**Hand-over after the yard visit: rail-mounted container gantry crane**

The customer runs an inland container yard and is changing to remote operation. He needs a gantry crane on rails that stacks boxes and serves trucks with nobody on board. We sell these singly, each for its own runway, about twelve a year.

**Load**
- 41 t under the spreader; 20, 40 and 45 ft boxes to ISO 668 and ISO 1161.
- From 20 to 40 ft within 30 s.
- Pick up boxes lying 4° askew, or 80 mm off, without help. Interlocks to EN 15056.

**Yard**
- Rails 32 m apart, head 70 mm wide; gauge may stray by 10 mm. At most 350 kN a wheel in calm air.
- Nine rows between the rails, 400 mm between boxes both ways; we may choose where the block stands.
- Five high-cube boxes (2,896 mm) high, with a sixth carried over them at least 0.8 m clear.
- A truck lane along each side, its centre 5.5 m outside the rail.
- Storm pockets 440 mm inside each rail take a flat pin of 60 x 300 mm.

**Duty**
- Hoist the full load at 18 m/min; travel both ways at 30 m/min, in wind up to 20 m/s.
- Outdoors, -20 to +40 °C. Enclosures IP55.
- A second crane shares the runway. Running into it or the end stops at full speed must do no damage.

**Supply**
- 10 kV and optical fibre from a pit at one end of the runway, 350 m from the far end. Drives at 400 V, drawing 400 kW at most.

**Upkeep**
- Fitters carry tools up to the girders by stairs at least 600 mm wide.

**Cost**
- Works cost near €1.5 million a crane, before transport and erection.

The designer's answer:

**What stands on the rails**

I estimate 250 t for the empty crane: 41 t of trolley, 15 t of headblock and spreader, and 19 t of houses, reel and stairs on one side. With 41 t hanging, 97 t moves along the girders. At the end of its travel it stands 6.8 m outside a rail and loads that rail with 97 x 38.8 / 32 = 118 t. The rest adds up to 107 t on the heavier side. Over eight wheels a rail that is 28 t, or 275 kN each. Six wheels would carry 366 kN, over the limit, so each corner gets four.

**Room for a 45 ft box between the legs**

Boxes lie along the runway and leave through the side frames. The spreader at 45 ft is 14.1 m long over its guides. Legs 17.6 m apart leave about 1 m at each end.

I put a girder straight over each pair of legs. Girders closer together would shorten the trolley, but would need heavy cross-beams at the leg heads. The price is a trolley as wide as the base. Its two beams, 1,000 mm deep, take the ropes about 2.2 m from the middle, so 137 kN x 6.6 m gives only 62 MPa, before the machinery's weight.

**Girders from straight flats**

A lattice girder would weigh less, but has many fitted nodes. At this cost aim I choose S355 boxes: sawn flats for webs and flanges, laser-cut plate for diaphragms and tapered webs. Our stock and cutting table set the splices, and the butts of neighbouring rows are staggered, except where the taper begins.

The girder is 1,800 mm deep with 20 mm flanges and 10 mm webs. Half the moving load and the girder's own weight give 4.0 MNm at mid-span; over 56,000 cm³ that is 72 MPa. The moment over the rail is nearly as large, so full depth continues 4.4 m past it before the taper. The trolley rail lies on the girder's centreline, over a bearer held by the diaphragms.

**One stiff side, one hinged side**

From -20 to +40 °C, 32 m of steel grows by 23 mm. Two stiff side frames would turn that, and the gauge error, into side force on the wheel flanges. The left legs are therefore bolted stiffly to the girders and widen from 1.0 to 2.1 m towards the head, where frame bending is greatest. The right legs carry the girders on pins and can sway about 1° each way.

Four 120 mm pins share 118 t and half of the girders' 100 t: 412 kN each, or 34 MPa on a 100 mm bronze bush. Graphite in the bushes avoids greasing at 22 m.

**Wheels, drives and wind**

Equalizers and bogies share each corner's load on uneven rail. Their 160 and 120 mm pins press the bushes with about 23 MPa.

Two girders and four legs show some 290 m² to wind along the runway. At 20 m/s (245 Pa) and a shape factor of 1.5 that is 107 kN. Rolling at 0.8% adds 23 kN and starting at 0.1 m/s² adds 29 kN. Geared to 31 m/min, a gearmotor of 11 kW gives 6.0 kNm, or 20 kN at a 600 mm wheel. Eight would give 160 kN against 159 kN, too close while houses and trolley are left out of the wind area, so all sixteen wheels are driven: 320 kN.

The trolley's wheels carry 238 kN, so it uses the same wheels, bearings and drive rating. One wheel type, twenty a crane, serves the cost aim. Two driven wheels give 40 kN continuously and 80 kN at peak. A 45 ft box, the spreader and the trolley show some 80 m² to wind along the girders: 29 kN, plus 8 kN of rolling. At 39 m/min the same motors would give only 32 kN, and full wind would load them about a sixth above their rating; hence the slower gearing. Starting adds 10 kN, which the peak covers.

Wheels are bought forged. Axles are turned 42CrMo4, in bolted bearing cartridges. The side plates' seats are ground in line after welding, because welding moves them.

The crane at full speed holds 33 kJ, or 36 kJ if it comes out at 270 t. Each end has two 36 kJ buffers, one a rail. The drives would go on pushing, so a distance laser at each end switches them off and lets their spring brakes close 1 m before contact. With the brakes open, a following wind of 107 kN, less 23 kN of rolling, would add 84 kJ over that metre. At the runway's ends it needs a target plate from the yard, 2.4 m above the rail and 2.3 m behind the stop's face, as the other crane's sill stands behind its buffers.

**Two drums instead of one**

Four ropes, each in three falls, carry 56 t: 46 kN a fall. A 24 mm rope breaks at 350 kN. One central drum would need extra sheaves to lead the ropes outwards, and would stand where the spreader's cable hangs. I use two drums, one near each rope pair. Each needs about 40 kNm; a 132 kW motor through 31.5:1 gives 50 kNm, and 20.7 m/min at the hook. The controller must keep the drums in step, and load pins watch each rope.

Each drum has two 2,000 Nm brakes, and either one holds its 1.2 kNm at the motor shaft. The brake wheels are sand-cast in ductile iron: forty-eight a year justify a simple pattern, and only the working faces are turned. Drum shells are sawn tube with bought groove sleeves welded on.

**Finding and locking a box**

Fixed guides flare by 110 mm and reach about 200 mm past the box. That fits a 400 mm gap even at 80 mm off, so folding arms and their drives are unnecessary. A self-locking slewing drive turns the spreader 5° each way.

At 45 ft the more heavily loaded boom carries 120 kN, 4.15 m beyond its support: 167 MPa before its own weight, in a welded box of 200 x 500 mm. Booms slide on shimmed acetal pads, which need no grease and spread the load over 200 x 250 mm. Rack and pinion move each end at 141 mm/s, so 20 to 40 ft takes 22 s.

A twistlock carries 101 kN, or 201 kN if only two diagonal ones hold. That is 174 MPa at the thread root, in 42CrMo4. At each corner a sprung landing pin blocks the lock's cam until the box has lifted the pin.

**Power, cables and stairs**

A conductor rail along the yard would also need a separate data path. I use a reel with 10 kV cable and fibres. Wound from 2.0 to 5.5 m across, 50 mm cable makes 35 turns, or about 410 m.

Both electrical houses stand on the rigid side's sill, where they are easy to reach. Boxes bound for that lane pass over the roof cooler, 8.1 m above the rail. The cable for the hinged side crosses by the far girder; three for the trolley run in a chain beside it. The spreader's cable coils into a tub on the headblock.

The stairs climb outside the far rigid leg and reach 3.1 m inside the rail line. I therefore set the nine rows, 25.1 m wide, 1.2 m towards the hinged side. About 1.5 m then stays free on each side.

The stairs end at the far girder. A railed walkway leads from there round the girders' left ends to the near one. Arms across the left end tie carry it; the tie ends between the girders, so brackets on their end plates carry the corners.

**Erection and wheel changes**

Running gear comes first, then sills, legs, girders and end ties. The end walkway, stairs, houses and reel follow, then the trolley, spreader, ropes and cables. Legs are bolted on with M30 bolts; a parked storm should pull the worst one with about 206 kN against 390 kN of preload, an estimate to be confirmed.

For a wheel change the drive, cartridges and bearings come off sideways, and the wheel drops out, its axle passing through slots in the side plates. Stops limit the rocking to 1°, so the whole corner must be jacked up by about half a metre. That twists the frame, and how much it may twist is still to be worked out. Both corners on that rail must therefore rise in step and rest on stands: the frame then leans by 0.5 / 32, or 0.9°, instead. Jacks and stands must also hold it sideways, because the hinged legs cannot.

**Check against the brief**

- 41 t: girders, trolley beams and booms bear 72, 62 and 167 MPa, against a yield of 345 MPa for S355 of their thickness. Not shown for the whole crane: legs, sills, headblock, hoisting shock and fatigue must be worked out before release; fatigue, welds and overload to be tested.
- Box sizes and length change: met, 22 s.
- 4° and 80 mm: the mechanism allows 5° and 110 mm. Sensing is missed: the two laser scanners look down 3.8 m from the middle, past the ends of a 20 ft box and short of the ends of longer ones, and no cameras are fitted. Each spreader corner needs one, to follow the box's length, and the operator needs others over the truck lanes and rails; their data link is to be worked out, their accuracy tested. Landing interlock to EN 15056: to be tested.
- Wheel load: met at 275 kN on estimated masses; 287 kN at 270 t. To be weighed.
- Gauge error and thermal growth: met by the hinge, whose 1° over 22 m gives 380 mm against 33 mm. Electrical equipment at -20 and +40 °C: to be tested. The steel is listed without a toughness grade, and must be ordered as S355J2 or better for -20 °C.
- Nine rows: met with the block offset.
- Sixth box over five: met, about 1.0 m clear.
- Truck lanes: met, 6.4 m at the limit switches.
- Storm pockets: the 70 x 320 mm slots fit; holding force to be tested.
- Speeds: met, 20.7 m/min hoisting and 31 m/min travelling; in full wind by calculation, with 320 kN against 159 kN for the gantry. For the trolley, 40 kN against 37 kN is too close on an estimated wind area: that must be measured on the model, and above 88 m² larger motors are needed. Its motors are to be tested.
- Full-speed impact: buffer energy met with the drives off and their brakes closed, which the distance lasers see to; at the runway's ends this stays open until the customer agrees to the target plates. With the trolley at the end of its travel, that side carries 175 of the 250 t and brings 23 kJ to its one 36 kJ buffer; at 39 m/min it would be 37 kJ. Forces in the frame: to be tested.
- Supply: length met. 400 kW: met by a limit in the controller, which slows the gantry during full-load hoisting; both at full power would take 2 x 132 + 16 x 11 = 440 kW at the motor shafts alone.
- IP55: met as ordered, but for the house doors; the houses' filters and cable transits, trolley cabinet, outdoor motors, brakes, roof cooler, the reel's slip rings, anemometer and switches are listed at IP55 or higher. The doors are listed with seals but no rating, and must be ordered to IP55.
- Stairs: met, 700 mm, and 650 mm at the gate to the far girder's walkway. The near girder has no stairs of its own; the end walkway leads to it, 665 mm clear.
- Cost: not costed; to be done from the parts list before release. Plain boxes, one wheel type and no folding guides serve it.

Weak spots remain. The cantilever dips about 27 mm under the loaded trolley. The ropes hang almost plumb, so damping sway is left to the controls; how they sense it is to be worked out. The cable trough narrows the far walkway to 475 mm, also on the way to the near girder. ISO 14122-2 asks for 600 mm, and 500 at the least, so the walkway must grow by 125 mm. The lowest stair tread is 245 mm above the rail, against 210 mm from tread to tread; without it that step would be 455 mm. The 52.5 m girders have no bolted splice, so they travel whole or are welded on site.

Open points, not yet in the model that follows; they hold up its release:
- cameras and their data link
- the wider far walkway

design.py (build123d, millimetres) builds the pieces and their assembly, and ends with product, the parts list, where each made piece names the folder of its shop programs. Part 1 of 7:

FILE: design.py
"""Rail-mounted container gantry crane, 41 t under the spreader.

x runs along the girders, y along the runway. The runway is the yard's and is left out: z = 0 is the tip of the wheel flanges.
"""

import functools
import math
from collections import defaultdict

from build123d import *


# ---- Main sizes
SPAN = 32000  # rail to rail
BASE = 17600  # leg to leg along the runway, and the trolley's gauge
TOP = 24100  # top of the girders
PAYLOAD, CONTAINER_H = 41000, 2591  # kg under the spreader; a standard box, ISO 668
THICK = 25  # lugs, flanges, pads and frames that carry pins
SIDES = (-1, 1)
MANHOLE, MANHOLE_RIM, MANHOLE_LID = (400, 600, 100), 70, 10  # EN 547-1: width, length, corner radius

# ---- Girders, spliced from flats of 6 m and plates of 3 x 1.5 m
BAY, BAYS, TIP = 5820, 7, 5880
ROOT = BAYS * BAY / 2  # where the taper begins
HALF = ROOT + TIP
FLANGE_BAY, TOP_FLANGES, SOLES, SHORT_BAYS = 5250, 9, 7, 9  # flanges, upper and lower strakes have their butts 285 or more apart
SHORT_BAY, TOP_END, SOLE_END = 2 * ROOT / SHORT_BAYS, TOP_FLANGES * FLANGE_BAY / 2, SOLES * FLANGE_BAY / 2
GIRDER_MANHOLE = (24900, 370)  # in the top flange, beside the walkway
GIRDER_DEPTH, TIP_DEPTH, GIRDER_WIDTH, FLANGE_WIDTH = 1800, 1000, 1200, 1300
FLANGE_T, WEB_T, DIAPHRAGM_T = 20, 10, 8
WEB_DEPTH = GIRDER_DEPTH - 2 * FLANGE_T
TAPER = math.degrees(math.atan((GIRDER_DEPTH - TIP_DEPTH) / TIP))
TIP_CUTS = (0, TIP / 4, TIP / 2, TIP)
DIAPHRAGM_PITCH, TIP_DIAPHRAGMS = BAY / 3, (0.4 * TIP, 0.7 * TIP)
STIFFENER, STIFFENER_LEVELS = (100, 10), (350, 750)  # below the top flange
BEARER = (20, 300)  # under the trolley rail
TIE, TIE_WALL, TIE_AT, TIE_DROP = 600, 10, HALF - 400, 640
TIE_LENGTH = (BASE - GIRDER_WIDTH) / 3
TIE_BACKING, TIE_SEAT = (200, 12), (500, 100, 20)
TIE_DIAPHRAGMS = [TIE_AT - ROOT + i * (TIE - TIE_WALL) / 2 for i in SIDES]
RAIL_H, RAIL_HEAD, RAIL_FOOT, RAILS = 140, 70, 114, 4  # 43 kg/m rail, GB 2585
STOP_AT, STOP_LENGTH, STOP_WIDTH, STOP_HEIGHT = HALF - 650, 600, 700, 1100
RAIL_LENGTH = 2 * STOP_AT / RAILS
CLIP_PITCH = DIAPHRAGM_PITCH  # every third clip

# ---- Sills and legs
SILL_TOP, SILL_DEPTH, SILL_WIDTH, SILL_BAY, SILL_BAYS = 2850, 900, 1000, 5100, 4
SILL_FLANGE_T, SILL_WEB_T, SILL_INSIDE = 15, 12, 940
SILL_BOTTOM, SILL_HALF = SILL_TOP - SILL_DEPTH, SILL_BAY * SILL_BAYS / 2
LEG_T, LEG_INSET = 12, 12
EDGE_BREAK = 1  # on the plate edges that stand proud at the legs' corners
JOINT_T, JOINT_OFF, JOINT_PAIR, JOINT_RIB, SEAT_H = 40, 55, 60, (105, 200, 20), 250  # flange; bolts from wall and edge, and from their rib
LEG_FOOT = SILL_TOP + SEAT_H + 2 * JOINT_T
# A leg: its width at foot and head, the size across the other way, and the heights of its red and its white plates.
RIGID = dict(foot=1000, head=2100, across=GIRDER_WIDTH, red=2505, white=2750, open=0)
HINGED = dict(foot=1300, head=900, across=1100, red=2640, white=2850, open=700)
RED_PLATES, WHITE_PLATES, LEG_DIAPHRAGMS = 4, 3, (1.5, 3.5, 5.5)
LEG_STIFFENER, STIFFENER_FROM, FACE_STIFFENERS, LEDGE = (120, 10, 4500), 135, (-260, 260), 180
LEG_LADDER, CABLE_LADDER_WIDTH, LADDER_FROM, LEG_MANHOLE_Z = (400, 60, 5800), 300, (100, 600), 800
# A bolted joint: half sizes over its walls, and the places of the ribs on the walls that look along x and along y. Two bolts stand astride each rib
RIGID_FOOT = dict(half=(RIGID["foot"] / 2 - LEG_INSET, RIGID["across"] / 2), ribs=((-450, 450), (-360, 0, 360)))
HINGED_FOOT = dict(half=(HINGED["across"] / 2, HINGED["foot"] / 2 - LEG_INSET), ribs=((-490, 490), (-400, 0, 400)))
RIGID_HEAD = dict(half=(RIGID["head"] / 2 - LEG_INSET, RIGID["across"] / 2), ribs=((-450, 0, 450), (-850, 0, 850)))
HINGE_Z, HINGE_LUG_R, HINGE_LUG_WIDTH, HINGE_BOSS = 22080, 240, 800, 106
SILL_LUG_WIDTH = 900
SILL_LUG_T, LUG_RIB_Y, LUG_RIB_DROP = 50, 170, 390
ANCHOR, ANCHOR_WALL, ANCHOR_BOTTOM = (600, 1000), 12, 200

# ---- Pins, with keeper plates to DIN 15058
PIN_D, PIN_PLAY, PIN_END, BOSS_D, BUSH = 120, 0.3, 30, 200, (125, 100)
MAIN_PIN_D, MAIN_BOSS_D, MAIN_BUSH = 160, 260, (180, 150)
KEEPER, KEEPER_BITE, KEEPER_BOLTS = (200, 50, 12), 12, 70
KEEPER_PLAY = 1  # in the pin's slot, for plate that is rolled 0.5 over size and painted

# ---- Wheel sets, alike on gantry and trolley
WHEEL_D, WHEEL_FLANGE_D, WHEEL_WIDTH, TREAD = 600, 650, 150, 80
AXLE_Z = WHEEL_FLANGE_D / 2
WHEEL_SEAT, COLLAR_D, DRIVE_D, DRIVE_START, AXLE_END = 120, 132, 90, 250, 470
BEARING = (100, 180, 55)  # sealed spherical roller bearing BS2-2220-2RS
RING_D = 140
CHEEK = 100  # from the wheel's middle to the inside of each side plate
AXLE_SHOULDER, AXLE_SHIM, AXLE_FLOAT = CHEEK - 2, 3, 0.3  # the blind end's bearing stands further in, by its shims and the float
SPIGOT_D, SPIGOT_PLAY, CARTRIDGE_D, CARTRIDGE_END, CARTRIDGE_PCD = 220, 0.06, 330, 185, 280
CARTRIDGE_BOLTS = [(i * CARTRIDGE_PCD / 2 * math.sqrt(0.5), k * CARTRIDGE_PCD / 2 * math.sqrt(0.5)) for i in SIDES for k in SIDES]
SEAL = (DRIVE_D, 120, 12)  # ISO 6194
AXLE_KEY, AXLE_KEY_AT, WHEEL_KEY = (25, 14, 200, 9), 360, (32, 18, 125, 11)  # DIN 6885 A: width, height, length, depth in the shaft
KEY_GRIP = 0.04  # of every key in its shaft
REDUCER_WIDTH, REDUCER_HALF = 440, 250
TORQUE_BOLTS = [(s * 290, 230) for s in SIDES]  # from the axle
GANTRY_DRIVE, TROLLEY_DRIVE = (470, 400, 1020), (280, 330, 620)  # reducer's top above the axle, motor's diameter and length

# ---- Running gear
PIVOT_Y, BOGIE_Y, WHEEL_Y = 9300, 1550, 750
PIVOT_Z, BOGIE_Z, BOGIE_HALF, CHEEK_TOP, HUMP = 1620, 800, 1150, 355, 150
BOGIE_BOSS = 2 * (CHEEK + THICK + 10)
EQUALIZER_BOSS = BOGIE_BOSS + 2 + 2 * (THICK + 10)
SHOULDER, EQUALIZER_SPLICE, EQUALIZER_HALF, EQUALIZER_BELLY, EQUALIZER_TIP = 450, 1000, 1730, 1000, 1080
COVER_T, BOGIE_COVER, EQUALIZER_COVER, JACK_BRACKET = 15, (460, 750), (520, 1440), (320, 280, 10, 480)
SWEEP_WIDTH, SWEEP_GAP = 480, 10
ROCK = 1  # degrees each way
BUFFER_D, BUFFER_LENGTH, BUFFER_PLATE, BUFFER_BOLTS = 200, 300, (340, 480, 20), (70, 100)
GANTRY_BUFFER, GANTRY_BUFFER_BOLTS = (315, 475), (70, 190)  # one takes the 23 kJ that the heavier rail brings at full speed

# ---- Walkways and stairs
RAIL_TUBE, HANDRAIL, KNEE_RAIL, BEND_R = (42.4, 3.2), 1080, 500, 130
WALK_Z, WALK_WIDTH, WALK_BAYS, GRATING_T = 24000, 800, 14, 30
WALK_BAY = (2 * HALF - 140) / WALK_BAYS
ARM, KERB, POST, KNEE_STRIP = (80, 160, 5), (8, 130), (50, 50, 3), (50, 6)
LONG_HOOP, SHORT_HOOP, HOOP_INSET, HOOP_FOOT = 1560, 700, 200, (100, 10)
RISER, RISERS, LOW_RISERS, STAIR_WIDTH, STRINGER = 210, 10, 13, 700, (170, 10)
RISE, STAIR_PITCH, STRINGER_DROP = RISER * RISERS, 45, 90
FIRST_LANDING, FLIGHTS, LANDING, LANDING_BEAM = 5100, 9, (800, 1760), (100, 280, 5)
STAIR_X, LANES, LOW_STAIR_X, SILL_WALK = -15780, (520, 1340), -17010, 2600  # lanes, from the leg's face
SILL_WALK_ARM = (120, FIRST_LANDING - RISE - GRATING_T - SILL_TOP, 5, 1300)
STAIR_HANGER, STAIR_HANGER_Y, STAIR_PROP = (160, 200, 6, 1050), 3000, (120, 120, 5)  # they carry the ground flight from the sill
TROUGH, TROUGH_Z, TROUGH_OUT, TROUGH_POST, TROUGH_PITCH = (250, 160, 5), 24800, 850, (70, 70, 6), 2750
TROUGH_LENGTH, TROUGH_RUNS = 4950, ((-24800, 5), (10500, 3))  # where each run begins, and its lengths
GLIDE, GLIDE_FROM, GLIDE_POST = (TROUGH[0], 40, 5), 700, (30, 30, 3)  # carries the cables between the two runs
END_PITCH, END_HOOPS, END_GRATING = 1700, 12, 2350  # the walkway round the girders' left ends: a hoop and a kerb to each pitch
END_GAP = HALF + WEB_T - WALK_BAYS * WALK_BAY / 2  # from the end of a girder's walkway to the face of its end plate
END_ARM = (80, WALK_Z - GRATING_T - (TOP - TIE_DROP + TIE / 2), 5, WALK_WIDTH + 600)

# ---- Trolley
TROLLEY_X = -850
RAIL_TOP = TOP + RAIL_H
TROLLEY_AXLE, DECK = RAIL_TOP + WHEEL_D / 2, 24750
TROLLEY_WHEEL_X, CARRIAGE_HALF = 2100, 2500
BEAM_X, BEAM_WIDTH, BEAM_DEPTH, BEAM_END_DEPTH, BEAM_END = 1550, 600, 1000, 460, 2900
BEAM_MIDDLE = BASE / 2 - CHEEK - THICK - BEAM_END
JOIST, DECK_T, DECK_PLATE = (200, 400, 10), 6, 1500
JOIST_LENGTH, JOISTS_Y = 2 * BEAM_X - BEAM_WIDTH, (480, 1420, 1750, 2930, 4500, 6000, 7500)
TROLLEY_CABINET, TROLLEY_CABINET_AT = (1500, 900, 1450), (100, 5250)
TOW_X, TOW_BAR, TOW_POST = 1500, (120, 120, 5), 420
ROLLER, ROLLER_GAP, ROLLER_BRACKET = (72, 29, 24, 49.5), 2, (240, 90)  # NUKR 72: diameter, width, stud and its length
CLAMP, CLAMP_GAP, CLAMP_BOLTS = (180, 500, 510), 8, [(v * 180, z) for v in SIDES for z in (-60, 200)]  # storm clamp; its jaws' gap to the rail
TROLLEY_REACH = STOP_AT - CARRIAGE_HALF - BUFFER_PLATE[2] - BUFFER_LENGTH

# ---- Hoist: two drums, four ropes, twelve falls
ROPE_D, ROPE_PITCH, GROOVES, WOUND, PARTS = 24, 27, 25, 21, 3
DRUM_Y, DRUM_Z, DRUM_D, DRUM_WALL, DRUM_FLANGE_D = 2400, DECK + 575, 762, 25, 1080
DRUM_FROM, DRUM_TO, ROPE_R, GROOVE_FROM = -1250, 1100, 420, 415
SHIM = (75, 100, 2)  # under every foot, for lining up
HOIST_BASE, MOTOR_FEET = DECK + THICK + SHIM[2], (610, 630, 254)  # IEC 60072 frame 355 L: A, B and C
HOIST_MOTOR_Y, HOIST_MOTOR_Z, HOIST_RATIO = 950, HOIST_BASE + 355, 31.5
HOIST_SHAFT, SHAFT_END, HOIST_KEY = 100, 210, (28, 16, 200, 10)  # that frame's shaft end
OUTPUT_D, OUTPUT_SPLINE = 200, (5, 38)  # DIN 5480: module and teeth
HOIST_REDUCER_WIDTH, HOIST_REDUCER_R, HOIST_STAGES = 420, (340, 620), (3.15, 3.15, HOIST_RATIO / 3.15**2)
PEDESTAL_X, BARREL_SPIGOT, BARREL_PCD, FEET, FOOT_T = -1400, 400, 490, 390, 34
BRAKE_D, BRAKE_WIDTH, BRAKES_X, COUPLING_X = 400, 150, (1130, 860), 995
MOTOR_SHOULDER = COUPLING_X - 5 - SHAFT_END
MOTOR_FACE = MOTOR_SHOULDER - 20
SHEAVE_R, SHEAVE_D, SHEAVE_WIDTH, SHEAVE_BEARING = 360, 790, 90, (PIN_D, 180, 80)  # SL04 5024
SHEAVE_Y = DRUM_Y - ROPE_R + SHEAVE_R
SHEAVE_GAP, LOWER_SHEAVE_X, UPPER_SHEAVE_X, UPPER_SHEAVE_Z = 120, 550, 330, 24330
LIFT_UP, LIFT_DOWN = 3000, 15000
ROPE_PER_DEGREE = math.radians(ROPE_R) / PARTS  # of lift, at the drum
GUARD_DROP, GUARD_GAP, GRIP_DROP = 230, 8, 20

# ---- Spreader: twistlock centres to ISO 668, heads for the ISO 1161 top slot of 124.5 x 63.5
LOCK_X, LOCK_20, LOCK_40, LOCK_45 = 2259 / 2, 5853 / 2, 11985 / 2, 13509 / 2
LOCK_HEAD, LOCK_SHANK, LOCK_NECK = (104, 56, 58), 42, 36
LANDED = 15450  # the plane that lands on the container
BOOM, BOOM_LENGTH, BOOM_Z = (200, 500, 25), 5400, LANDED + 360  # a welded box: width, height, flanges
BOOM_WEB, BOOM_WEBS_X = 12, 60  # the webs stand over the pads
TUNNEL, TUNNEL_WEB, TUNNEL_FLANGE, SPREADER_TIE = (232, 552), 10, 15, (260, 200, 10)  # a tunnel's bore and its plates
PAD, PAD_LIP, PAD_SHIM, PAD_PLAY, PAD_SCREWS = (20, 250), 20, 5, 2, 75  # thickness and length; its lips guide the boom sideways
TAIL_PLAY = 10  # a tail pad runs between welded webs, whose distance strays by up to 8 along the tunnel
SADDLE, TOP_SADDLE_T, MOUTH_SCREWS = (250, 60, 300), 40, (-PAD_SCREWS, -25, 25, PAD_SCREWS)
END_BEAM, END_BEAM_LENGTH, END_INSIDE = (300, 600, 12), 1940, 200
TUNNEL_HALF, TUNNEL_PITCH = LOCK_20 - END_INSIDE, TUNNEL[0] + TUNNEL_WEB
TUNNELS_X = (496, 496 + TUNNEL_PITCH)
SPREADER_TOP = BOOM_Z + TUNNEL[1] / 2 + TUNNEL_FLANGE
MODULE, PINION_TEETH, RACK, RACK_X, PINION_Y = 6, 28, (60, 60, 4500), -240, 2300
FACED = 0.4  # off the plates on which the slewing rings lie, after welding
CROWN, CROWN_WEB, CROWN_RIB, CROWN_UP, SOLE_T = (1440, 1500, 40 - FACED), (50, 220), (120, 690), 230, 50 - FACED  # web: thickness, height; rib: height, place
COUPLING_PIN_D, COUPLING_PIN_AT = 70, (TUNNELS_X[0], 720, SPREADER_TOP + 110)  # four pins hang the spreader on the headblock
SLEW_D, SLEW_RACE, SLEW_BORE, SLEW_H, SLEW_PCDS, SLEW_PILOTS, PILOT_H, SKEW = 1370, 1170, 960, 150, (1060, 1280), (980, 1200), 8, 5
SLEW_Z = SPREADER_TOP + CROWN_UP + CROWN[2]
HEADBLOCK_BEAM, HEADBLOCK_HALF, SLEW_TIE_Y = (260, 500, 12), 2800, 640
HEADBLOCK_BOTTOM = SLEW_Z + SLEW_H + SOLE_T
HEADBLOCK_TOP = HEADBLOCK_BOTTOM + HEADBLOCK_BEAM[1]
LOWER_SHEAVE_Z = HEADBLOCK_TOP + 560
ANCHOR_Z, EYE_D, JAW_T, TURNBUCKLE, SOCKET = HEADBLOCK_TOP - 200, 50, 22, 620, 400  # a rope's dead end; lengths from pin to pin and from pin to rope
TUB_D, TUB_WALL, TUB_H, TUB_RIM, JUNCTION, JUNCTION_Y = 1100, 6, 830, 30, (900, 800, 1080), 1300
TUB_CONE, CONE_CORNER, COIL_R = (620, 100, 600, 3), 20, 430  # foot, top, height, wall
BOARD, BOARD_HOLES, BOARD_Z = (160, 100, 1.6), [(i * 75, k * 45) for i in (-1, 0, 1) for k in SIDES], 900
BOARD_PLUGS, BOARD_PLUG_Y = (-58, -22, 20, 56), -42  # supply, near end, far end, hoist enable

# ---- Cable reel and electrical houses, on the rigid side
REEL = Vector(-17450, -11450, 9500)
REEL_D, REEL_HUB_D, REEL_WOUND_D, REEL_GAP, SPOKES, REEL_CABLE = 5600, 2200, 3500, 56, 36, 50
REEL_DECK, REEL_ARM, GUIDE_HANGER, REEL_PLATFORM, REEL_GEAR_X = 8950, (200, 300, 8), (120, 120, 5), (1450, 2900), -16750
HOUSE_X, HOUSE_WIDTH, HOUSE_HEIGHT, HOUSE_T, FLOOR_T, FLOOR_BEAM = -16550, 2200, 2900, 3, 6, (120, 180, 6)
HOUSE_FLOOR = SILL_TOP + FLOOR_BEAM[1] + FLOOR_T
DRIVE_HOUSE, POWER_HOUSE = (-7000, 1300), (-1050, 1050)  # where each begins, and its three panels' width
COOLER_X, ROOF_RAILING = 200, 1740  # the cooler's place on the roof, and the width of the railing round it

# ---- Cable ways
TRAY, TRAY_X, TRAY_FROM, TRAY_LENGTH, LEG_TROUGH = (500, 160, 5), -16980, -7800, 4300, (180, 160, 5, 4500)
TRAY_LANES, DIVIDER_X, HIGH_VOLTS_X, EARTH_X = [TRAY_X + 210 - k * 54 for k in range(7)], TRAY_X - 155, TRAY_X - 200, TRAY_X + 310
CABLE_WINDOW, ENTRY_Z, LANE, CABLE_BEND = (330, 110, 40), 300, 65, 3.5  # the bend's radius, in diameters
CORNER_BOX_Z, STOP_BUTTON_AT, SCANNER_Y, TROLLEY_STOP_Y, ANEMOMETER_Y, SPLITTER_X = 2250, (650, 1300), 4000, 6300, 7000, 320
SCANNER_BRACKET, SCANNER_DROP = (170, 240, 20), 200  # a scanner's axis lies along the runway, this far under the trolley's beam
END_SWITCH_Z, END_SWITCH_IN, RUNWAY_SWITCH_Z, EARTH_AT = TROLLEY_AXLE - 230, 300, 400, (675, 2500)
RUNWAY_LASER_X, RUNWAY_LASER_Z = {-1: 150, 1: 350}, 2470  # inboard of the rail; two cranes' lasers look past each other
CHAIN_X, CHAIN_LOOP, CHAIN_R = 420, -12100, 375  # the fixed end of the trolley's cables, their loop as it stands, and its radius

X, Y, Z = Vector(1, 0, 0), Vector(0, 1, 0), Vector(0, 0, 1)
S355, S235, CRMO, C45 = "structural steel S355", "mild steel S235", "alloy steel 42CrMo4", "steel C45"
RED, WHITE, YELLOW, GREY = "#c23616 paint", "white paint", "#f2c200 paint", "#d4d4d2 paint"
BLUE, DARK, BLACK, ZINC = "#3f5878 paint", "dark grey paint", "black paint", "zinc steel"

PIECES = {}  # the parts list, filled by @made and @bought


def title(make):
    return make.__name__.removeprefix("make_").replace("_", " ").capitalize()


def made(material, finish, **more):
    def enter(make):
        PIECES[title(make)] = {"folder": make.__name__.removeprefix("make_"), "material": material, "finish": finish, **more}
        return functools.cache(make)
    return enter


def bought(name, finish=None, kg=None, **more):
    def enter(make):
        PIECES[title(make)] = {"bought": name, **({"finish": finish} if finish else {}), **({"grams": kg * 1000} if kg else {}), **more}
        return functools.cache(make)
    return enter


def thread(d, pitch, start, end, male=False):
    return {"male": male, "d": d, "pitch": pitch, "from": list(start), "to": list(end)}


def taps(d, pitch, points, t=THICK):
    return [thread(d, pitch, (x, y, t / 2), (x, y, -t / 2)) for x, y in points]


# ======== Shapes that many pieces share
# Cut edges that a hand can meet are broken 0.4 to 0.5, or tumbled, before painting; they are drawn square

BELOW, ABOVE = (Align.CENTER, Align.CENTER, Align.MAX), (Align.CENTER, Align.CENTER, Align.MIN)


def oblong(width, height, x=0, y=0):
    return [(x + i * width / 2, y + k * height / 2) for i, k in ((-1, -1), (1, -1), (1, 1), (-1, 1))]


def mirrored(half):
    """An outline that is symmetric about x = 0, from its right half."""
    return [*half, *((-p[0], *p[1:]) for p in reversed(half))]


def ring_of(count, diameter, start=0.5):
    return [(diameter / 2 * math.cos(2 * math.pi * (k + start) / count), diameter / 2 * math.sin(2 * math.pi * (k + start) / count)) for k in range(count)]


def bored(d, points):
    return [(x, y, d) for x, y in points]


def plate(t, outline, holes=(), windows=(), notches=()):
    """A cut plate about z = 0. outline: corners (x, y) or (x, y, radius), or a disc's diameter; holes: (x, y, d);
    windows: (x, y, width, height, corner radius); notches: outlines that are cut from the edge."""
    with BuildPart() as part:
        with BuildSketch() as blank:
            if isinstance(outline, list):
                corners = [p[:2] for p in outline]
                clockwise = sum((b[0] - a[0]) * (b[1] + a[1]) for a, b in zip(corners, corners[1:] + corners[:1])) > 0
                Polygon(*(corners[::-1] if clockwise else corners), align=None)
                for x, y, radius in (p for p in outline if len(p) == 3):
                    fillet(blank.vertices().sort_by_distance((x, y, 0))[0], radius)
            else:
                Circle(outline / 2)
            for x, y, d in holes:
                with Locations((x, y)):
                    Circle(d / 2, mode=Mode.SUBTRACT)
            for x, y, width, height, radius in windows:
                with Locations((x, y)):
                    RectangleRounded(width, height, radius, mode=Mode.SUBTRACT)
            for notch in notches:
                Polygon(*notch, align=None, mode=Mode.SUBTRACT)
        extrude(amount=t / 2, both=True)
    return part.part


def flat(width, height, length, mitre=0):
    """Flat bar along z. Both ends are sawn parallel, at the mitre."""
    lean = math.tan(math.radians(mitre)) * width / 2
    with BuildPart() as part:
        with BuildSketch(Plane.XZ):
            Polygon((-width / 2, -lean), (width / 2, lean), (width / 2, length + lean), (-width / 2, length - lean), align=None)
        extrude(amount=height / 2, both=True)
    return part.part


def hollow(width, height, wall, length):
    """Rectangular hollow section along z."""
    with BuildPart() as part:
        with BuildSketch():
            RectangleRounded(width, height, 2 * wall)
            RectangleRounded(width - 2 * wall, height - 2 * wall, wall, mode=Mode.SUBTRACT)
        extrude(amount=length)
    return part.part


def channel(width, height, wall, length):
    """Along z, with its back on y = 0."""
    with BuildPart() as part:
        with BuildSketch():
            Rectangle(width, height, align=(Align.CENTER, Align.MIN))
            with Locations((0, wall)):
                Rectangle(width - 2 * wall, height, align=(Align.CENTER, Align.MIN), mode=Mode.SUBTRACT)
        extrude(amount=length)
    return part.part


def tube(d, wall, length):
    with BuildPart() as part:
        with BuildSketch():
            Circle(d / 2)
            Circle(d / 2 - wall, mode=Mode.SUBTRACT)
        extrude(amount=length)
    return part.part


def bent_tube(*corners):
    """Handrail tube through corners (x, y), with one radius for all bends."""
    with BuildPart() as part:
        with BuildLine() as path:
            FilletPolyline(*corners, radius=BEND_R)
        with BuildSketch(Plane(corners[0], z_dir=Vector(corners[1]) - Vector(corners[0]))):
            Circle(RAIL_TUBE[0] / 2)
            Circle(RAIL_TUBE[0] / 2 - RAIL_TUBE[1], mode=Mode.SUBTRACT)
        sweep(path=path.wire())
    return part.part


def turned(*profile):
    """A round piece about z, from its section: (diameter, z), or (diameter, z, chamfer)."""
    with BuildPart() as part:
        with BuildSketch(Plane.XZ) as section:
            Polygon(*((p[0] / 2, p[1]) for p in profile), align=None)
            for d, z, size in (p for p in profile if len(p) == 3):
                chamfer(section.vertices().sort_by_distance((d / 2, z, 0))[0], size)
        revolve(axis=Axis.Z)
    return part.part


def sleeve(outside, inside, start, end, edge=1):
    return turned((inside, start, edge), (outside, start, edge), (outside, end, edge), (inside, end, edge))


def hex_bolt(d, length):
    """ISO 4017: the head bears on z = 0."""
    flats, head = {8: (13, 5.3), 10: (16, 6.4), 12: (18, 7.5), 16: (24, 10), 20: (30, 12.5), 24: (36, 15), 30: (46, 18.7)}[d]
    with BuildPart() as part:
        with BuildSketch():
            RegularPolygon(flats / 2, 6, major_radius=False)
        extrude(amount=head)
        Cylinder(d / 2, length, align=BELOW)
    return part.part


def hex_nut(d, flats, height, collar=0):
    """collar: the height of a locking insert."""
    with BuildPart() as part:
        with BuildSketch():
            RegularPolygon(flats / 2, 6, major_radius=False)
            Circle(d / 2, mode=Mode.SUBTRACT)
        extrude(amount=height)
        if collar:
            add(tube(0.94 * flats, (0.94 * flats - d) / 2, height + collar))
    return part.part


def key_shape(key, d, z):
    """A round-ended key in a shaft of diameter d about z, on its +x side; also the pocket that takes it."""
    width, height, length, depth = key
    with BuildPart() as part:
        with BuildSketch(Plane((d / 2 - depth, 0, z), x_dir=Z, z_dir=X)):
            SlotOverall(length, width)
        extrude(amount=height)
    return part.part


def seat_of(key):
    """The sizes of its pocket in the shaft: P9, so that the key is driven in."""
    return (key[0] - KEY_GRIP, *key[1:])


def keyway(key, d, start, end):
    """The way for that key through a hub."""
    width, height, _, depth = key
    with BuildPart() as part:
        with Locations((0, 0, start)):
            Box(d / 2 - depth + height + 0.4, width + 0.05, end - start, align=(Align.MIN, Align.CENTER, Align.MIN))
    return part.part


# Bolts from M16 up are grade 10.9, and are tightened to their full preload.

@bought("hexagon bolt ISO 4017 M30 x 120, 10.9", ZINC, material=CRMO, threads=[thread(30, 3.5, (0, 0, 0), (0, 0, -120), True)])
def make_flange_bolt():
    return hex_bolt(30, 120)


@bought("hexagon nut ISO 4032 M30, class 10", ZINC, material=CRMO, threads=[thread(30, 3.5, (0, 0, 0), (0, 0, 25.6))])
def make_flange_nut():
    return hex_nut(30, 46, 25.6)


@bought("ISO4017 M24x90")
def make_motor_bolt():
    return hex_bolt(24, 90)


@bought("ISO4032 M24")
def make_motor_nut():
    return hex_nut(24, 36, 21.5)


@bought("ISO4017 M24x60")
def make_foot_bolt():
    return hex_bolt(24, 60)


@bought("hexagon bolt ISO 4017 M20 x 45, 10.9, with locking patch DIN 267-27", ZINC, material=CRMO, threads=[thread(20, 2.5, (0, 0, 0), (0, 0, -45), True)])
def make_locking_bolt():  # for whatever turns
    return hex_bolt(20, 45)


@bought("ISO4017 M20x45")
def make_housing_bolt():
    return hex_bolt(20, 45)


@bought("ISO4017 M20x50")
def make_base_bolt():
    return hex_bolt(20, 50)


@bought("ISO4017 M16x35")
def make_keeper_bolt():
    return hex_bolt(16, 35)


@bought("ISO4017 M12x30")
def make_floor_bolt():
    return hex_bolt(12, 30)


@bought("ISO4017 M12x25")
def make_small_bolt():
    return hex_bolt(12, 25)


# ======== Manholes

MANHOLE_OUTLINE = [(*p, MANHOLE[2] + MANHOLE_RIM) for p in oblong(MANHOLE[0] + 2 * MANHOLE_RIM, MANHOLE[1] + 2 * MANHOLE_RIM)]
MANHOLE_BOLTS = [*((i * (MANHOLE[0] + MANHOLE_RIM) / 2, k * MANHOLE[1] / 3) for i in SIDES for k in (-1, 0, 1)), *((i * MANHOLE[0] / 4, k * (MANHOLE[1] + MANHOLE_RIM) / 2) for i in SIDES for k in SIDES)]


@made(S355, RED, threads=taps(12, 1.75, MANHOLE_BOLTS))
def make_manhole_frame():
    return plate(THICK, MANHOLE_OUTLINE, bored(12, MANHOLE_BOLTS), [(0, 0, *MANHOLE)])


@bought("steel manhole cover 400 x 600 with bonded gasket", RED, 24, material=S235)
def make_manhole_cover():
    return plate(MANHOLE_LID, MANHOLE_OUTLINE, bored(13.5, MANHOLE_BOLTS))


# ======== Girders

def tip_depth(x):
    """Depth of the web at x from the start of the taper."""
    return WEB_DEPTH - x * math.tan(math.radians(TAPER))


def tip_web(k):
    start, end = TIP_CUTS[k], TIP_CUTS[k + 1]
    return plate(WEB_T, [(start, 0), (start, -tip_depth(start)), (end, -tip_depth(end)), (end, 0)])


def diaphragm(depth, levels, t=DIAPHRAGM_T, window=None):
    """With a manhole, slots for bearer and stiffeners, and corners cut clear of the long seams."""
    half, snipe = GIRDER_WIDTH / 2 - WEB_T, 30
    outline = mirrored([(half - snipe, -depth), (half, snipe - depth), (half, -snipe), (half - snipe, 0)])
    slots = [oblong(BEARER[0] + 0.2, 2 * BEARER[1]), *(oblong(2 * STIFFENER[0], STIFFENER[1] + 0.2, s * half, -level) for s in SIDES for level in levels)]
    return plate(t, outline, windows=[(0, -depth / 2 - 150, *(window or (700, depth - 650, 250)))], notches=slots)


def tie_diaphragm(k):
    """In line with a wall of the end tie."""
    return diaphragm(tip_depth(TIE_DIAPHRAGMS[k] + TIE_BACKING[1] / 2), (), TIE_BACKING[1], (MANHOLE[1], MANHOLE[0], 180))


@made(S355, RED)
def make_girder_flange():
    return flat(FLANGE_T, FLANGE_WIDTH, FLANGE_BAY)


@made(S355, RED)
def make_closing_flange():
    return flat(FLANGE_T, FLANGE_WIDTH, ROOT - SOLE_END)


@made(S355, RED)
def make_tip_top_flange():
    length, (x, y) = HALF - TOP_END, GIRDER_MANHOLE
    return plate(FLANGE_T, oblong(length, FLANGE_WIDTH, length / 2), windows=[(x - TOP_END, y, MANHOLE[1], MANHOLE[0], MANHOLE[2])])


@made(S355, RED)
def make_tip_bottom_flange():
    slope = math.cos(math.radians(TAPER))
    return flat(FLANGE_T, FLANGE_WIDTH, TIP / slope, TAPER)


@made(S355, RED)
def make_web_strake():
    return flat(WEB_T, WEB_DEPTH / 2, BAY)


@made(S355, RED)
def make_lower_web_strake():
    return flat(WEB_T, WEB_DEPTH / 2, SHORT_BAY)


@made(S355, RED)
def make_inner_tip_web():
    return tip_web(0)


@made(S355, RED)
def make_middle_tip_web():
    return tip_web(1)


@made(S355, RED)
def make_outer_tip_web():
    return tip_web(2)


@made(S355, RED)
def make_girder_diaphragm():
    return diaphragm(WEB_DEPTH, STIFFENER_LEVELS)


@made(S355, RED)
def make_tip_diaphragm():
    return diaphragm(tip_depth(TIP_DIAPHRAGMS[0] + DIAPHRAGM_T / 2), ())


@made(S355, RED)
def make_outer_tip_diaphragm():
    return diaphragm(tip_depth(TIP_DIAPHRAGMS[1] + DIAPHRAGM_T / 2), ())


@made(S355, RED)
def make_inner_tie_diaphragm():
    return tie_diaphragm(0)


@made(S355, RED)
def make_outer_tie_diaphragm():
    return tie_diaphragm(1)


@made(S355, RED)
def make_tie_backing():  # behind the tie's top wall; its bottom wall has the girder's flange
    return plate(TIE_BACKING[1], sniped((TIE - TIE_WALL - TIE_BACKING[1]) / 2, TIE_BACKING[0] / 2))


@made(S355, RED)
def make_tie_seat():  # carries the tie until it is welded
    return plate(TIE_SEAT[2], oblong(*TIE_SEAT[:2]))


@made(S355, RED)
def make_web_stiffener():
    return flat(*STIFFENER, SHORT_BAY)


@made(S355, RED)
def make_rail_bearer():
    return flat(*BEARER, BAY)


@made(S355, RED)
def make_girder_end_plate():
    return plate(WEB_T, oblong(GIRDER_WIDTH, TIP_DEPTH), holes=[(0, -350, 20)])  # vent


@made(S355, RED)
def make_end_tie():
    return hollow(TIE, TIE, TIE_WALL, TIE_LENGTH)


@bought("crane rail 43 kg/m, cut to length", "#5a2a1c paint", material=S355)
def make_trolley_rail():
    with BuildPart() as part:
        with BuildSketch():
            Polygon(*mirrored([(RAIL_FOOT / 2, 0), (RAIL_FOOT / 2, 12), (7.5, 27), (7.5, 98), (RAIL_HEAD / 2, 107), (RAIL_HEAD / 2, RAIL_H - 6), (RAIL_HEAD / 2 - 6, RAIL_H)]), align=None)
        extrude(amount=RAIL_LENGTH)
    return part.part


@made(S355, RED)
def make_rail_clip():  # its nose follows the slope of the rail's foot
    return plate(THICK, [(0, 0), (90, 0), (90, 15), (20, 38), (-16.5, 38), (-16.5, 17), (0, 12)])


@made(S355, RED)
def make_stop_face():
    return plate(20, [(-STOP_WIDTH / 2, 0), (STOP_WIDTH / 2, 0), (STOP_WIDTH / 2, STOP_HEIGHT, 60), (-STOP_WIDTH / 2, STOP_HEIGHT, 60)])


@made(S355, RED)
def make_stop_gusset():
    return plate(20, [(0, 0), (STOP_LENGTH, 0), (STOP_LENGTH, STOP_HEIGHT - 250), (STOP_LENGTH - 200, STOP_HEIGHT - 30), (0, STOP_HEIGHT - 30)])


# ======== Legs: tapered faces cut in lifts, with sawn flats between them

def leg_level(leg, k):
    """Height above the leg's foot of its k-th splice."""
    return min(k, RED_PLATES) * leg["red"] + max(k - RED_PLATES, 0) * leg["white"]


def leg_height(leg):
    return leg_level(leg, RED_PLATES + WHITE_PLATES)


def leg_half(leg, z):
    return (leg["foot"] + (leg["head"] - leg["foot"]) * z / leg_height(leg)) / 2


def leg_split(leg, k):
    """A lift that is wider than the cutting table is made in halves."""
    return 2 * leg_half(leg, leg_level(leg, k + 1)) > 1500


def leg_face(leg, k, windows=()):
    low, high = leg_level(leg, k), leg_level(leg, k + 1)
    half = [(leg_half(leg, low), 0), (leg_half(leg, high), high - low)]
    with BuildPart() as part:
        add(plate(LEG_T, [(0, 0), *half, (0, high - low)] if leg_split(leg, k) else mirrored(half), windows=windows))
        chamfer(part.edges().group_by(SortBy.LENGTH)[-1], EDGE_BREAK)  # the sloping edges stay free; the others are welded
    return part.part


def flat_levels(leg):
    red, top = leg_level(leg, RED_PLATES), leg_height(leg) - leg["open"]
    return 0, red / 2, red, (red + top) / 2, top


def leg_lean(leg):
    return math.atan((leg["head"] - leg["foot"]) / 2 / leg_height(leg))


def leg_flat(leg, k):
    levels = flat_levels(leg)
    return flat(LEG_T, leg["across"] - 2 * LEG_T, (levels[k + 1] - levels[k]) / math.cos(leg_lean(leg)), math.degrees(leg_lean(leg)))


def sniped(wide, deep, snipe=30):
    """Half sizes of a plate inside a box; its corners are cut clear of the long seams."""
    return mirrored([(wide - snipe, -deep), (wide, snipe - deep), (wide, deep - snipe), (wide - snipe, deep)])


def leg_inside(leg, z, t):
    return min(leg_half(leg, z + s * t / 2) for s in SIDES) - LEG_INSET - LEG_T - 0.01, leg["across"] / 2 - LEG_T


def face_stiffeners(leg):
    return FACE_STIFFENERS if leg is RIGID else ()


def leg_plate(leg, z, t, hole=None):
    """Across the leg, with a slot for each stiffener and a way through."""
    (wide, deep), (high, thick, _) = leg_inside(leg, z, t), LEG_STIFFENER
    slots = [*(oblong(2 * high + 0.4, thick + 0.2, u * wide) for u in SIDES), *(oblong(thick + 0.2, 2 * high, x, v * deep) for x in face_stiffeners(leg) for v in SIDES)]
    return plate(t, sniped(wide, deep), [(0, 0, hole)] if hole else (), () if hole else [(0, 0, 2 * (wide - LEDGE), 2 * (deep - LEDGE), 120)], slots)


def leg_diaphragm(leg, k):
    return leg_plate(leg, leg_level(leg, LEG_DIAPHRAGMS[k]), DIAPHRAGM_T)


def leg_cables(leg):
    """How far from the leg's middle the cables lie on their ladder."""
    return leg["across"] / 2 - LEG_T - LEDGE - LEG_LADDER[1] - 7


REEL_BACKING = (REEL_DECK - THICK - REEL_ARM[1] + 10 - LEG_FOOT, REEL_DECK - THICK - LEG_FOOT)  # behind the flanges of the reel's arms


@made(S355, RED)
def make_lower_reel_diaphragm():
    return leg_plate(RIGID, REEL_BACKING[0], 20, 600)


@made(S355, RED)
def make_upper_reel_diaphragm():
    return leg_plate(RIGID, REEL_BACKING[1], 20, 600)


@made(S355, RED)
def make_rigid_leg_face_a():
    return leg_face(RIGID, 0)


@made(S355, RED)
def make_rigid_leg_entry_face():  # where the cables and their fitter go in
    return leg_face(RIGID, 0, [(0, ENTRY_Z, *CABLE_WINDOW), (0, LEG_MANHOLE_Z, *MANHOLE)])


@made(S355, RED)
def make_rigid_leg_face_b():
    return leg_face(RIGID, 1)


@made(S355, RED)
def make_rigid_leg_face_c():
    return leg_face(RIGID, 2)


@made(S355, RED)
def make_rigid_leg_face_d():
    return leg_face(RIGID, 3)


@made(S355, WHITE)
def make_rigid_leg_face_e():
    return leg_face(RIGID, 4)


@made(S355, WHITE)
def make_rigid_leg_face_f():
    return leg_face(RIGID, 5)


@made(S355, WHITE)
def make_rigid_leg_face_g():
    return leg_face(RIGID, 6)


@made(S355, RED)
def make_rigid_leg_lower_flat():
    return leg_flat(RIGID, 0)


@made(S355, WHITE)
def make_rigid_leg_upper_flat():
    return leg_flat(RIGID, 2)


@made(S355, RED)
def make_rigid_leg_diaphragm_a():
    return leg_diaphragm(RIGID, 0)


@made(S355, RED)
def make_rigid_leg_diaphragm_b():
    return leg_diaphragm(RIGID, 1)


@made(S355, RED)
def make_rigid_leg_diaphragm_c():
    return leg_diaphragm(RIGID, 2)


@made(S355, RED)
def make_hinged_leg_face_a():
    return leg_face(HINGED, 0)


@made(S355, RED)
def make_hinged_leg_outlet_face():  # where the cable comes out
    return leg_face(HINGED, 0, [(0, ENTRY_Z, *CABLE_WINDOW), (0, LEG_MANHOLE_Z, *MANHOLE)])


@made(S355, RED)
def make_hinged_leg_face_b():
    return leg_face(HINGED, 1)


@made(S355, RED)
def make_hinged_leg_face_c():
    return leg_face(HINGED, 2)


@made(S355, RED)
def make_hinged_leg_face_d():
    return leg_face(HINGED, 3)


@made(S355, WHITE)
def make_hinged_leg_face_e():
    return leg_face(HINGED, 4)


@made(S355, WHITE)
def make_hinged_leg_face_f():
    return leg_face(HINGED, 5)


@made(S355, WHITE)
def make_hinged_leg_face_g():
    return leg_face(HINGED, 6)


@made(S355, RED)
def make_hinged_leg_lower_flat():
    return leg_flat(HINGED, 0)


@made(S355, WHITE)
def make_hinged_leg_upper_flat():
    return leg_flat(HINGED, 2)


@made(S355, RED)
def make_hinged_leg_diaphragm_a():
    return leg_diaphragm(HINGED, 0)


@made(S355, RED)
def make_hinged_leg_diaphragm_b():
    return leg_diaphragm(HINGED, 1)


@made(S355, RED)
def make_hinged_leg_diaphragm_c():
    return leg_diaphragm(HINGED, 2)


@made(S355, RED)
def make_leg_stiffener():
    return flat(*LEG_STIFFENER)


def ladder(width, depth, length, pitch=290):
    """Along z, with the back of its stiles on y = 0."""
    with BuildPart() as part:
        with Locations(*((i * (width + 20) / 2, depth / 2, 0) for i in SIDES)):
            Box(20, depth, length, align=ABOVE)
        with Locations(*((0, depth / 2, z) for z in range(pitch // 2, length, pitch))):
            Box(width, 25, 25)
    return part.part


@bought("fixed steel ladder ISO 14122-4, 400 x 5800", GREY, 60, material=S235)
def make_leg_ladder():
    return ladder(*LEG_LADDER)


@bought("steel cable ladder IEC 61537, 300 x 5800", GREY, 25, material=S235)
def make_cable_ladder():
    return ladder(CABLE_LADDER_WIDTH, *LEG_LADDER[1:], 500)


# The portal's 2300 kNm along the runway ask 206 kN of a foot's outer bolts, which are preloaded to 390.

def joint_ribs(joint):
    """The foot of each rib on its wall, and the way out from there."""
    (wide, deep), (along_y, along_x) = joint["half"], joint["ribs"]
    return [*((Vector(i * wide, y), i * X) for i in SIDES for y in along_y), *((Vector(x, s * deep), s * Y) for s in SIDES for x in along_x)]


def joint_bolts(joint):
    return [tuple(at + out * JOINT_OFF + Z.cross(out) * (k * JOINT_PAIR))[:2] for at, out in joint_ribs(joint) for k in SIDES]


def joint_flange(joint):
    outside, inside = ([2 * (half + i * 2 * JOINT_OFF) for half in joint["half"]] for i in (1, -1))
    return plate(JOINT_T, [(*p, 30) for p in oblong(*outside)], bored(33, joint_bolts(joint)), [(0, 0, *inside, 150)])


def joint_rib(lean=0):
    """Stands on the flange, with its corner cut clear of the seam. lean: of its wall, out over the flange."""
    (wide, high, t), slope, snipe = JOINT_RIB, math.tan(lean), 20
    return plate(t, [(snipe, 0), (wide, 0), (wide, snipe), (slope * high + snipe, high), (slope * high, high), (slope * snipe, snipe)])


def seat_lean(joint):
    """A seat's sides rise from the sill's webs to the leg's walls."""
    return math.atan((joint["half"][0] - SILL_FACE) / SEAT_H)


def seat_side(joint):
    return flat(LEG_T, 2 * (joint["half"][1] - LEG_T), SEAT_H / math.cos(seat_lean(joint)), math.degrees(seat_lean(joint)))


def seat_end(joint):
    return plate(LEG_T, mirrored([(SILL_FACE + LEG_INSET, 0), (joint["half"][0] + LEG_INSET, SEAT_H)]), notches=[oblong(30, 30, 180)])  # with a drain


@made(S355, RED)
def make_foot_flange():
    return joint_flange(RIGID_FOOT)


@made(S355, RED)
def make_hinged_foot_flange():
    return joint_flange(HINGED_FOOT)


@made(S355, RED)
def make_head_flange():
    return joint_flange(RIGID_HEAD)


@made(S355, RED)
def make_joint_rib():
    return joint_rib()


@made(S355, RED)
def make_rigid_foot_rib():
    return joint_rib(leg_lean(RIGID))


@made(S355, RED)
def make_rigid_head_rib():
    return joint_rib(-leg_lean(RIGID))


@made(S355, RED)
def make_hinged_foot_rib():
    return joint_rib(leg_lean(HINGED))


@made(S355, RED)
def make_rigid_seat_rib():
    return joint_rib(-seat_lean(RIGID_FOOT))


@made(S355, RED)
def make_hinged_seat_rib():
    return joint_rib(-seat_lean(HINGED_FOOT))


@made(S355, RED)
def make_rigid_seat_side():
    return seat_side(RIGID_FOOT)


@made(S355, RED)
def make_hinged_seat_side():
    return seat_side(HINGED_FOOT)


@made(S355, RED)
def make_rigid_seat_end():
    return seat_end(RIGID_FOOT)


@made(S355, RED)
def make_hinged_seat_end():
    return seat_end(HINGED_FOOT)


STUB_FOOT = LEG_FOOT + leg_height(RIGID) + 2 * JOINT_T
STUB_HEIGHT = TOP - GIRDER_DEPTH - STUB_FOOT


@made(S355, RED)
def make_stub_face():
    return plate(LEG_T, oblong(RIGID["head"], STUB_HEIGHT))


@made(S355, RED)
def make_stub_side():
    return plate(LEG_T, oblong(GIRDER_WIDTH - 2 * LEG_T, STUB_HEIGHT))


@made(S355, RED)
def make_stub_outlet_side():  # where the cables come out
    return plate(LEG_T, oblong(GIRDER_WIDTH - 2 * LEG_T, STUB_HEIGHT), windows=[(leg_cables(RIGID), 0, CABLE_WINDOW[1], CABLE_WINDOW[0], CABLE_WINDOW[2])])


@bought("push-in rubber cable sleeve 330 x 110, for plate of 12", "black rubber", material="rubber NBR")
def make_window_grommet():
    with BuildPart() as part:
        for grow, length, mode in ((0.15, -LEG_T, Mode.ADD), (10, 4, Mode.ADD), (-6, -LEG_T, Mode.SUBTRACT), (-6, 4, Mode.SUBTRACT)):
            with BuildSketch():
                RectangleRounded(CABLE_WINDOW[0] + 2 * grow, CABLE_WINDOW[1] + 2 * grow, CABLE_WINDOW[2] + grow)
            extrude(amount=length, mode=mode)
    return part.part


@bought("push-in rubber grommet 60 / 46", "black rubber", material="rubber NBR")
def make_hinge_grommet():
    return turned((46, -THICK), (60.3, -THICK), (60.3, 0), (76, 0), (76, 4), (46, 4))


def keeper_off(d):
    """From the middle of a pin to that of its keeper."""
    return d / 2 - KEEPER_BITE + KEEPER[1] / 2


def keeper_holes(x, y, down=1, d=PIN_D, play=0):
    """A pin's hole, and the two M16 holes of its keeper, which lies on the unloaded side."""
    return [(x, y, d + play), *((x + s * KEEPER_BOLTS, y - down * keeper_off(d), 16) for s in SIDES)]


def keeper_threads(pin, t=THICK):
    return taps(16, 2, [hole[:2] for hole in keeper_holes(*pin)[1:]], t)


HEAD_PLATE_Y = leg_half(HINGED, flat_levels(HINGED)[-1]) - LEG_INSET - THICK / 2
HINGE_UP, HEAD_CABLE_UP = HINGE_Z - LEG_FOOT - flat_levels(HINGED)[-1], 100
HEAD_CORNER = (HINGED["across"] / 2, LEG_FOOT + leg_height(HINGED) - HINGE_Z)  # it meets the girder at the end of the leg's sway
SWAY = math.degrees(math.asin((TOP - GIRDER_DEPTH - HINGE_Z) / math.hypot(*HEAD_CORNER)) - math.atan2(HEAD_CORNER[1], HEAD_CORNER[0]))


@made(S355, WHITE)
def make_hinge_plate():
    half = HINGED["across"] / 2 - LEG_T
    return plate(THICK, mirrored([(half, 0), (half, HINGED["open"])]), [(0, HINGE_UP, BOSS_D + 0.4), (0, HEAD_CABLE_UP, 60)])  # cable hole


@made(S355, RED, threads=keeper_threads((0, 0)))
def make_hinge_lug():
    rise = TOP - GIRDER_DEPTH - HINGE_Z
    return plate(THICK, mirrored([(HINGE_LUG_R, -HINGE_LUG_R, 200), (HINGE_LUG_WIDTH / 2, rise)]), keeper_holes(0, 0))


def pin_boss(length, outside=BOSS_D, bush=BUSH):
    return sleeve(outside, bush[0], -length / 2, length / 2, 2)


def kept_pin(grip, d=PIN_D, play=PIN_PLAY):
    """A pin through lugs that are grip across, slotted at one end for its keeper plate."""
    end = grip / 2 + PIN_END
    with BuildPart() as part:
        add(turned((0, -grip / 2 - 10), (d - play, -grip / 2 - 10, 3), (d - play, end, 3), (0, end)))
        with Locations((d / 2 - KEEPER_BITE - 0.2, 0, (grip - KEEPER_PLAY) / 2)):
            Box(30, d, KEEPER[2] + KEEPER_PLAY, align=(Align.MIN, Align.CENTER, Align.MIN), mode=Mode.SUBTRACT)
    return part.part


def fork(boss, t=THICK):
    """Size across two lugs that take a boss between them."""
    return boss + 2 + 2 * t


@made(S355, WHITE)
def make_hinge_boss():
    return pin_boss(HINGE_BOSS)


@bought("wrapped bronze bush with graphite pockets, 120 x 125 x 100, ISO 3547", "bronze", material="phosphor bronze")
def make_pin_bush():
    return sleeve(BUSH[0] + 0.09, PIN_D, -BUSH[1] / 2, BUSH[1] / 2, 0.5)


@made(CRMO, "blackened steel")
def make_hinge_pin():
    return kept_pin(fork(HINGE_BOSS))


@made(S235, DARK)
def make_keeper_plate():
    return plate(KEEPER[2], [(*p, 6) for p in oblong(*KEEPER[:2])], bored(17.5, [(s * KEEPER_BOLTS, 0) for s in SIDES]))


# ======== Sills

SILL_WEB, SILL_FACE = SILL_DEPTH - 2 * SILL_FLANGE_T, SILL_INSIDE / 2 + SILL_WEB_T
MAIN_FORK = fork(EQUALIZER_BOSS, SILL_LUG_T)
SILL_LUG_X = (MAIN_FORK - SILL_LUG_T) / 2


@made(S355, RED)
def make_sill_flange():
    return flat(SILL_FLANGE_T, SILL_WIDTH, SILL_BAY)


@made(S355, RED)
def make_sill_web():
    return flat(SILL_WEB_T, SILL_WEB, SILL_BAY)


@made(S355, RED)
def make_sill_diaphragm():
    return plate(SILL_WEB_T, sniped(SILL_INSIDE / 2, SILL_WEB / 2), [(0, 0, 450)])


@made(S355, RED)
def make_sill_bulkhead():  # over each end of the lugs
    return plate(SILL_WEB_T, sniped(SILL_INSIDE / 2, SILL_WEB / 2))


@made(S355, RED)
def make_sill_bearer():  # stands over a lug, and takes its load to the bulkheads
    return plate(THICK, sniped((SILL_LUG_WIDTH - SILL_WEB_T) / 2, SILL_WEB / 2))


@made(S355, RED)
def make_sill_side_rib():  # under the leg's outer wall, from bearer to web
    return plate(SILL_WEB_T, sniped((SILL_INSIDE / 2 - SILL_LUG_X - THICK / 2) / 2, SILL_WEB / 2))


@made(S355, RED)
def make_sill_middle_rib():  # and from bearer to bearer
    return plate(SILL_WEB_T, sniped(SILL_LUG_X - THICK / 2, SILL_WEB / 2))


@made(S355, RED)
def make_sill_end_plate():
    return plate(SILL_WEB_T, oblong(SILL_WIDTH, SILL_DEPTH), [(0, -380, 20)])  # vent

@made(S355, RED, threads=keeper_threads((0, 0, 1, MAIN_PIN_D), SILL_LUG_T))
def make_sill_lug():
    return plate(SILL_LUG_T, mirrored([(170, -170, 140), (SILL_LUG_WIDTH / 2, SILL_BOTTOM - PIVOT_Z)]), keeper_holes(0, 0, 1, MAIN_PIN_D))


@made(S355, RED)
def make_lug_rib():  # takes the rail's side force from the lug to the sill's web
    wide = SILL_FACE - MAIN_FORK / 2
    return plate(THICK, [(20, 0), (wide, 0), (wide, -30), (30, -LUG_RIB_DROP), (0, -LUG_RIB_DROP), (0, -20)])


@made(S355, RED)
def make_anchor_post():
    return hollow(*ANCHOR, ANCHOR_WALL, SILL_BOTTOM - ANCHOR_BOTTOM)


@made(S355, RED)
def make_anchor_shoe():  # the yard's storm pin drops through its slot
    return plate(THICK, [(*p, 40) for p in oblong(ANCHOR[0] + 300, ANCHOR[1] + 60, 120)], windows=[(440, 0, 70, 320, 20)])


# ======== Wheel sets. The axle lies along z, with its drive towards +z

@bought("forged double-flanged crane wheel 600 x 80, 42CrMo, tread 350 HB, DIN 15093", "dark steel", material=CRMO)
def make_wheel():  # larger than the lathe's swing, so it comes finished from the forge
    side = [(WHEEL_SEAT, 75, 2), (210, 75), (240, 28), (470, 28), (500, 75), (WHEEL_FLANGE_D, 75, 6), (WHEEL_FLANGE_D, TREAD / 2 + 6), (WHEEL_D, TREAD / 2)]
    with BuildPart() as part:
        add(turned(*side, *((p[0], -p[1], *p[2:]) for p in reversed(side))))
        add(keyway(WHEEL_KEY, WHEEL_SEAT, -WHEEL_WIDTH / 2, WHEEL_WIDTH / 2), mode=Mode.SUBTRACT)
    return part.part


JOURNAL, JOURNAL_END, DRIVE_FIT = BEARING[0] + 0.03, AXLE_SHOULDER + BEARING[2], DRIVE_D - 0.04  # m6 in the bearing, g6 in the reducer
BLIND_SHOULDER, BLIND_END = AXLE_SHIM - AXLE_SHOULDER, AXLE_SHIM - JOURNAL_END
WHEEL_FIT = WHEEL_SEAT + 0.09  # s6
AXLE_PROFILE = [(JOURNAL, BLIND_END, 1.5), (JOURNAL, BLIND_SHOULDER), (COLLAR_D, BLIND_SHOULDER, 1), (COLLAR_D, -WHEEL_WIDTH / 2, 1), (WHEEL_FIT, -WHEEL_WIDTH / 2),
                (WHEEL_FIT, AXLE_SHOULDER, 2), (JOURNAL, AXLE_SHOULDER), (JOURNAL, JOURNAL_END + 2, 1.5), (DRIVE_FIT, JOURNAL_END + 2), (DRIVE_FIT, AXLE_END, 2)]
IDLE_PROFILE = [*AXLE_PROFILE[:7], (JOURNAL, JOURNAL_END, 1.5)]
END_TAP = (20, 2.5, 32, 45)  # thread, pitch, its depth, depth of the hole


@made(CRMO, "steel", threads=[thread(20, 2.5, (0, 0, AXLE_END), (0, 0, AXLE_END - END_TAP[2]))])
def make_drive_axle():
    with BuildPart() as part:
        add(turned((0, BLIND_END), *AXLE_PROFILE, (0, AXLE_END)))
        with Locations((0, 0, AXLE_END)):
            Cylinder(END_TAP[0] / 2, END_TAP[2], align=BELOW, mode=Mode.SUBTRACT)
            Cylinder((END_TAP[0] - END_TAP[1]) / 2, END_TAP[3], align=BELOW, mode=Mode.SUBTRACT)
        add(key_shape(seat_of(AXLE_KEY), DRIVE_D, AXLE_KEY_AT), mode=Mode.SUBTRACT)
        add(key_shape(seat_of(WHEEL_KEY), WHEEL_SEAT, 0), mode=Mode.SUBTRACT)
    return part.part


@made(CRMO, "steel")
def make_idle_axle():
    return turned((0, BLIND_END), *IDLE_PROFILE, (0, JOURNAL_END))


@bought("parallel key DIN 6885 A 32 x 18 x 125", "steel", material=C45)
def make_wheel_key():
    return key_shape(WHEEL_KEY, WHEEL_SEAT, 0)


@bought("parallel key DIN 6885 A 25 x 14 x 200", "steel", material=C45)
def make_axle_key():
    return key_shape(AXLE_KEY, DRIVE_D, AXLE_KEY_AT)


def inner_ring(bore, start, end):
    """With its rollers drawn as one rib."""
    a, b = start + (end - start) / 4, end - (end - start) / 4
    return turned((bore, start, 2), (RING_D, start), (RING_D, a), (RING_D + 16, a), (RING_D + 16, b), (RING_D, b), (RING_D, end), (bore, end, 2))


def outer_ring(outside, start, end):
    a, b, bore = start + (end - start) / 4 - 0.05, end - (end - start) / 4 + 0.05, RING_D + 0.1
    return turned((bore, start), (outside, start, 2), (outside, end, 2), (bore, end), (bore, b), (bore + 16, b), (bore + 16, a), (bore, a))


WHEEL_BEARING = "sealed spherical roller bearing BS2-2220-2RS, 100 x 180 x 55"


@bought(WHEEL_BEARING, "steel", 3.2, material="bearing steel 100Cr6")
def make_bearing_inner_ring():
    return inner_ring(BEARING[0], AXLE_SHOULDER, JOURNAL_END)


@bought(WHEEL_BEARING, "steel", 2.3, material="bearing steel 100Cr6")
def make_bearing_outer_ring():
    return outer_ring(BEARING[1], AXLE_SHOULDER, JOURNAL_END)


@bought("pack of steel shim rings 160 x 180, 0.1 to 1 thick", "steel", material="spring steel")
def make_axle_shims():  # made up to suit the welded frame, from 0 to 6
    return sleeve(BEARING[1] - 0.2, 160, JOURNAL_END - AXLE_SHIM, JOURNAL_END - AXLE_FLOAT, 0.2)


CARTRIDGE_OUTSIDE = [(SPIGOT_D - SPIGOT_PLAY, CHEEK, 1), (SPIGOT_D - SPIGOT_PLAY, CHEEK + THICK), (CARTRIDGE_D, CHEEK + THICK, 1), (CARTRIDGE_D, CHEEK + 2 * THICK, 2), (SPIGOT_D, CHEEK + 2 * THICK), (SPIGOT_D, CARTRIDGE_END, 3)]
CARTRIDGE_INSIDE = [(SEAL[1], CARTRIDGE_END, 1), (SEAL[1], JOURNAL_END + 7), (160, JOURNAL_END + 7), (160, JOURNAL_END), (BEARING[1], JOURNAL_END), (BEARING[1], CHEEK, 1)]
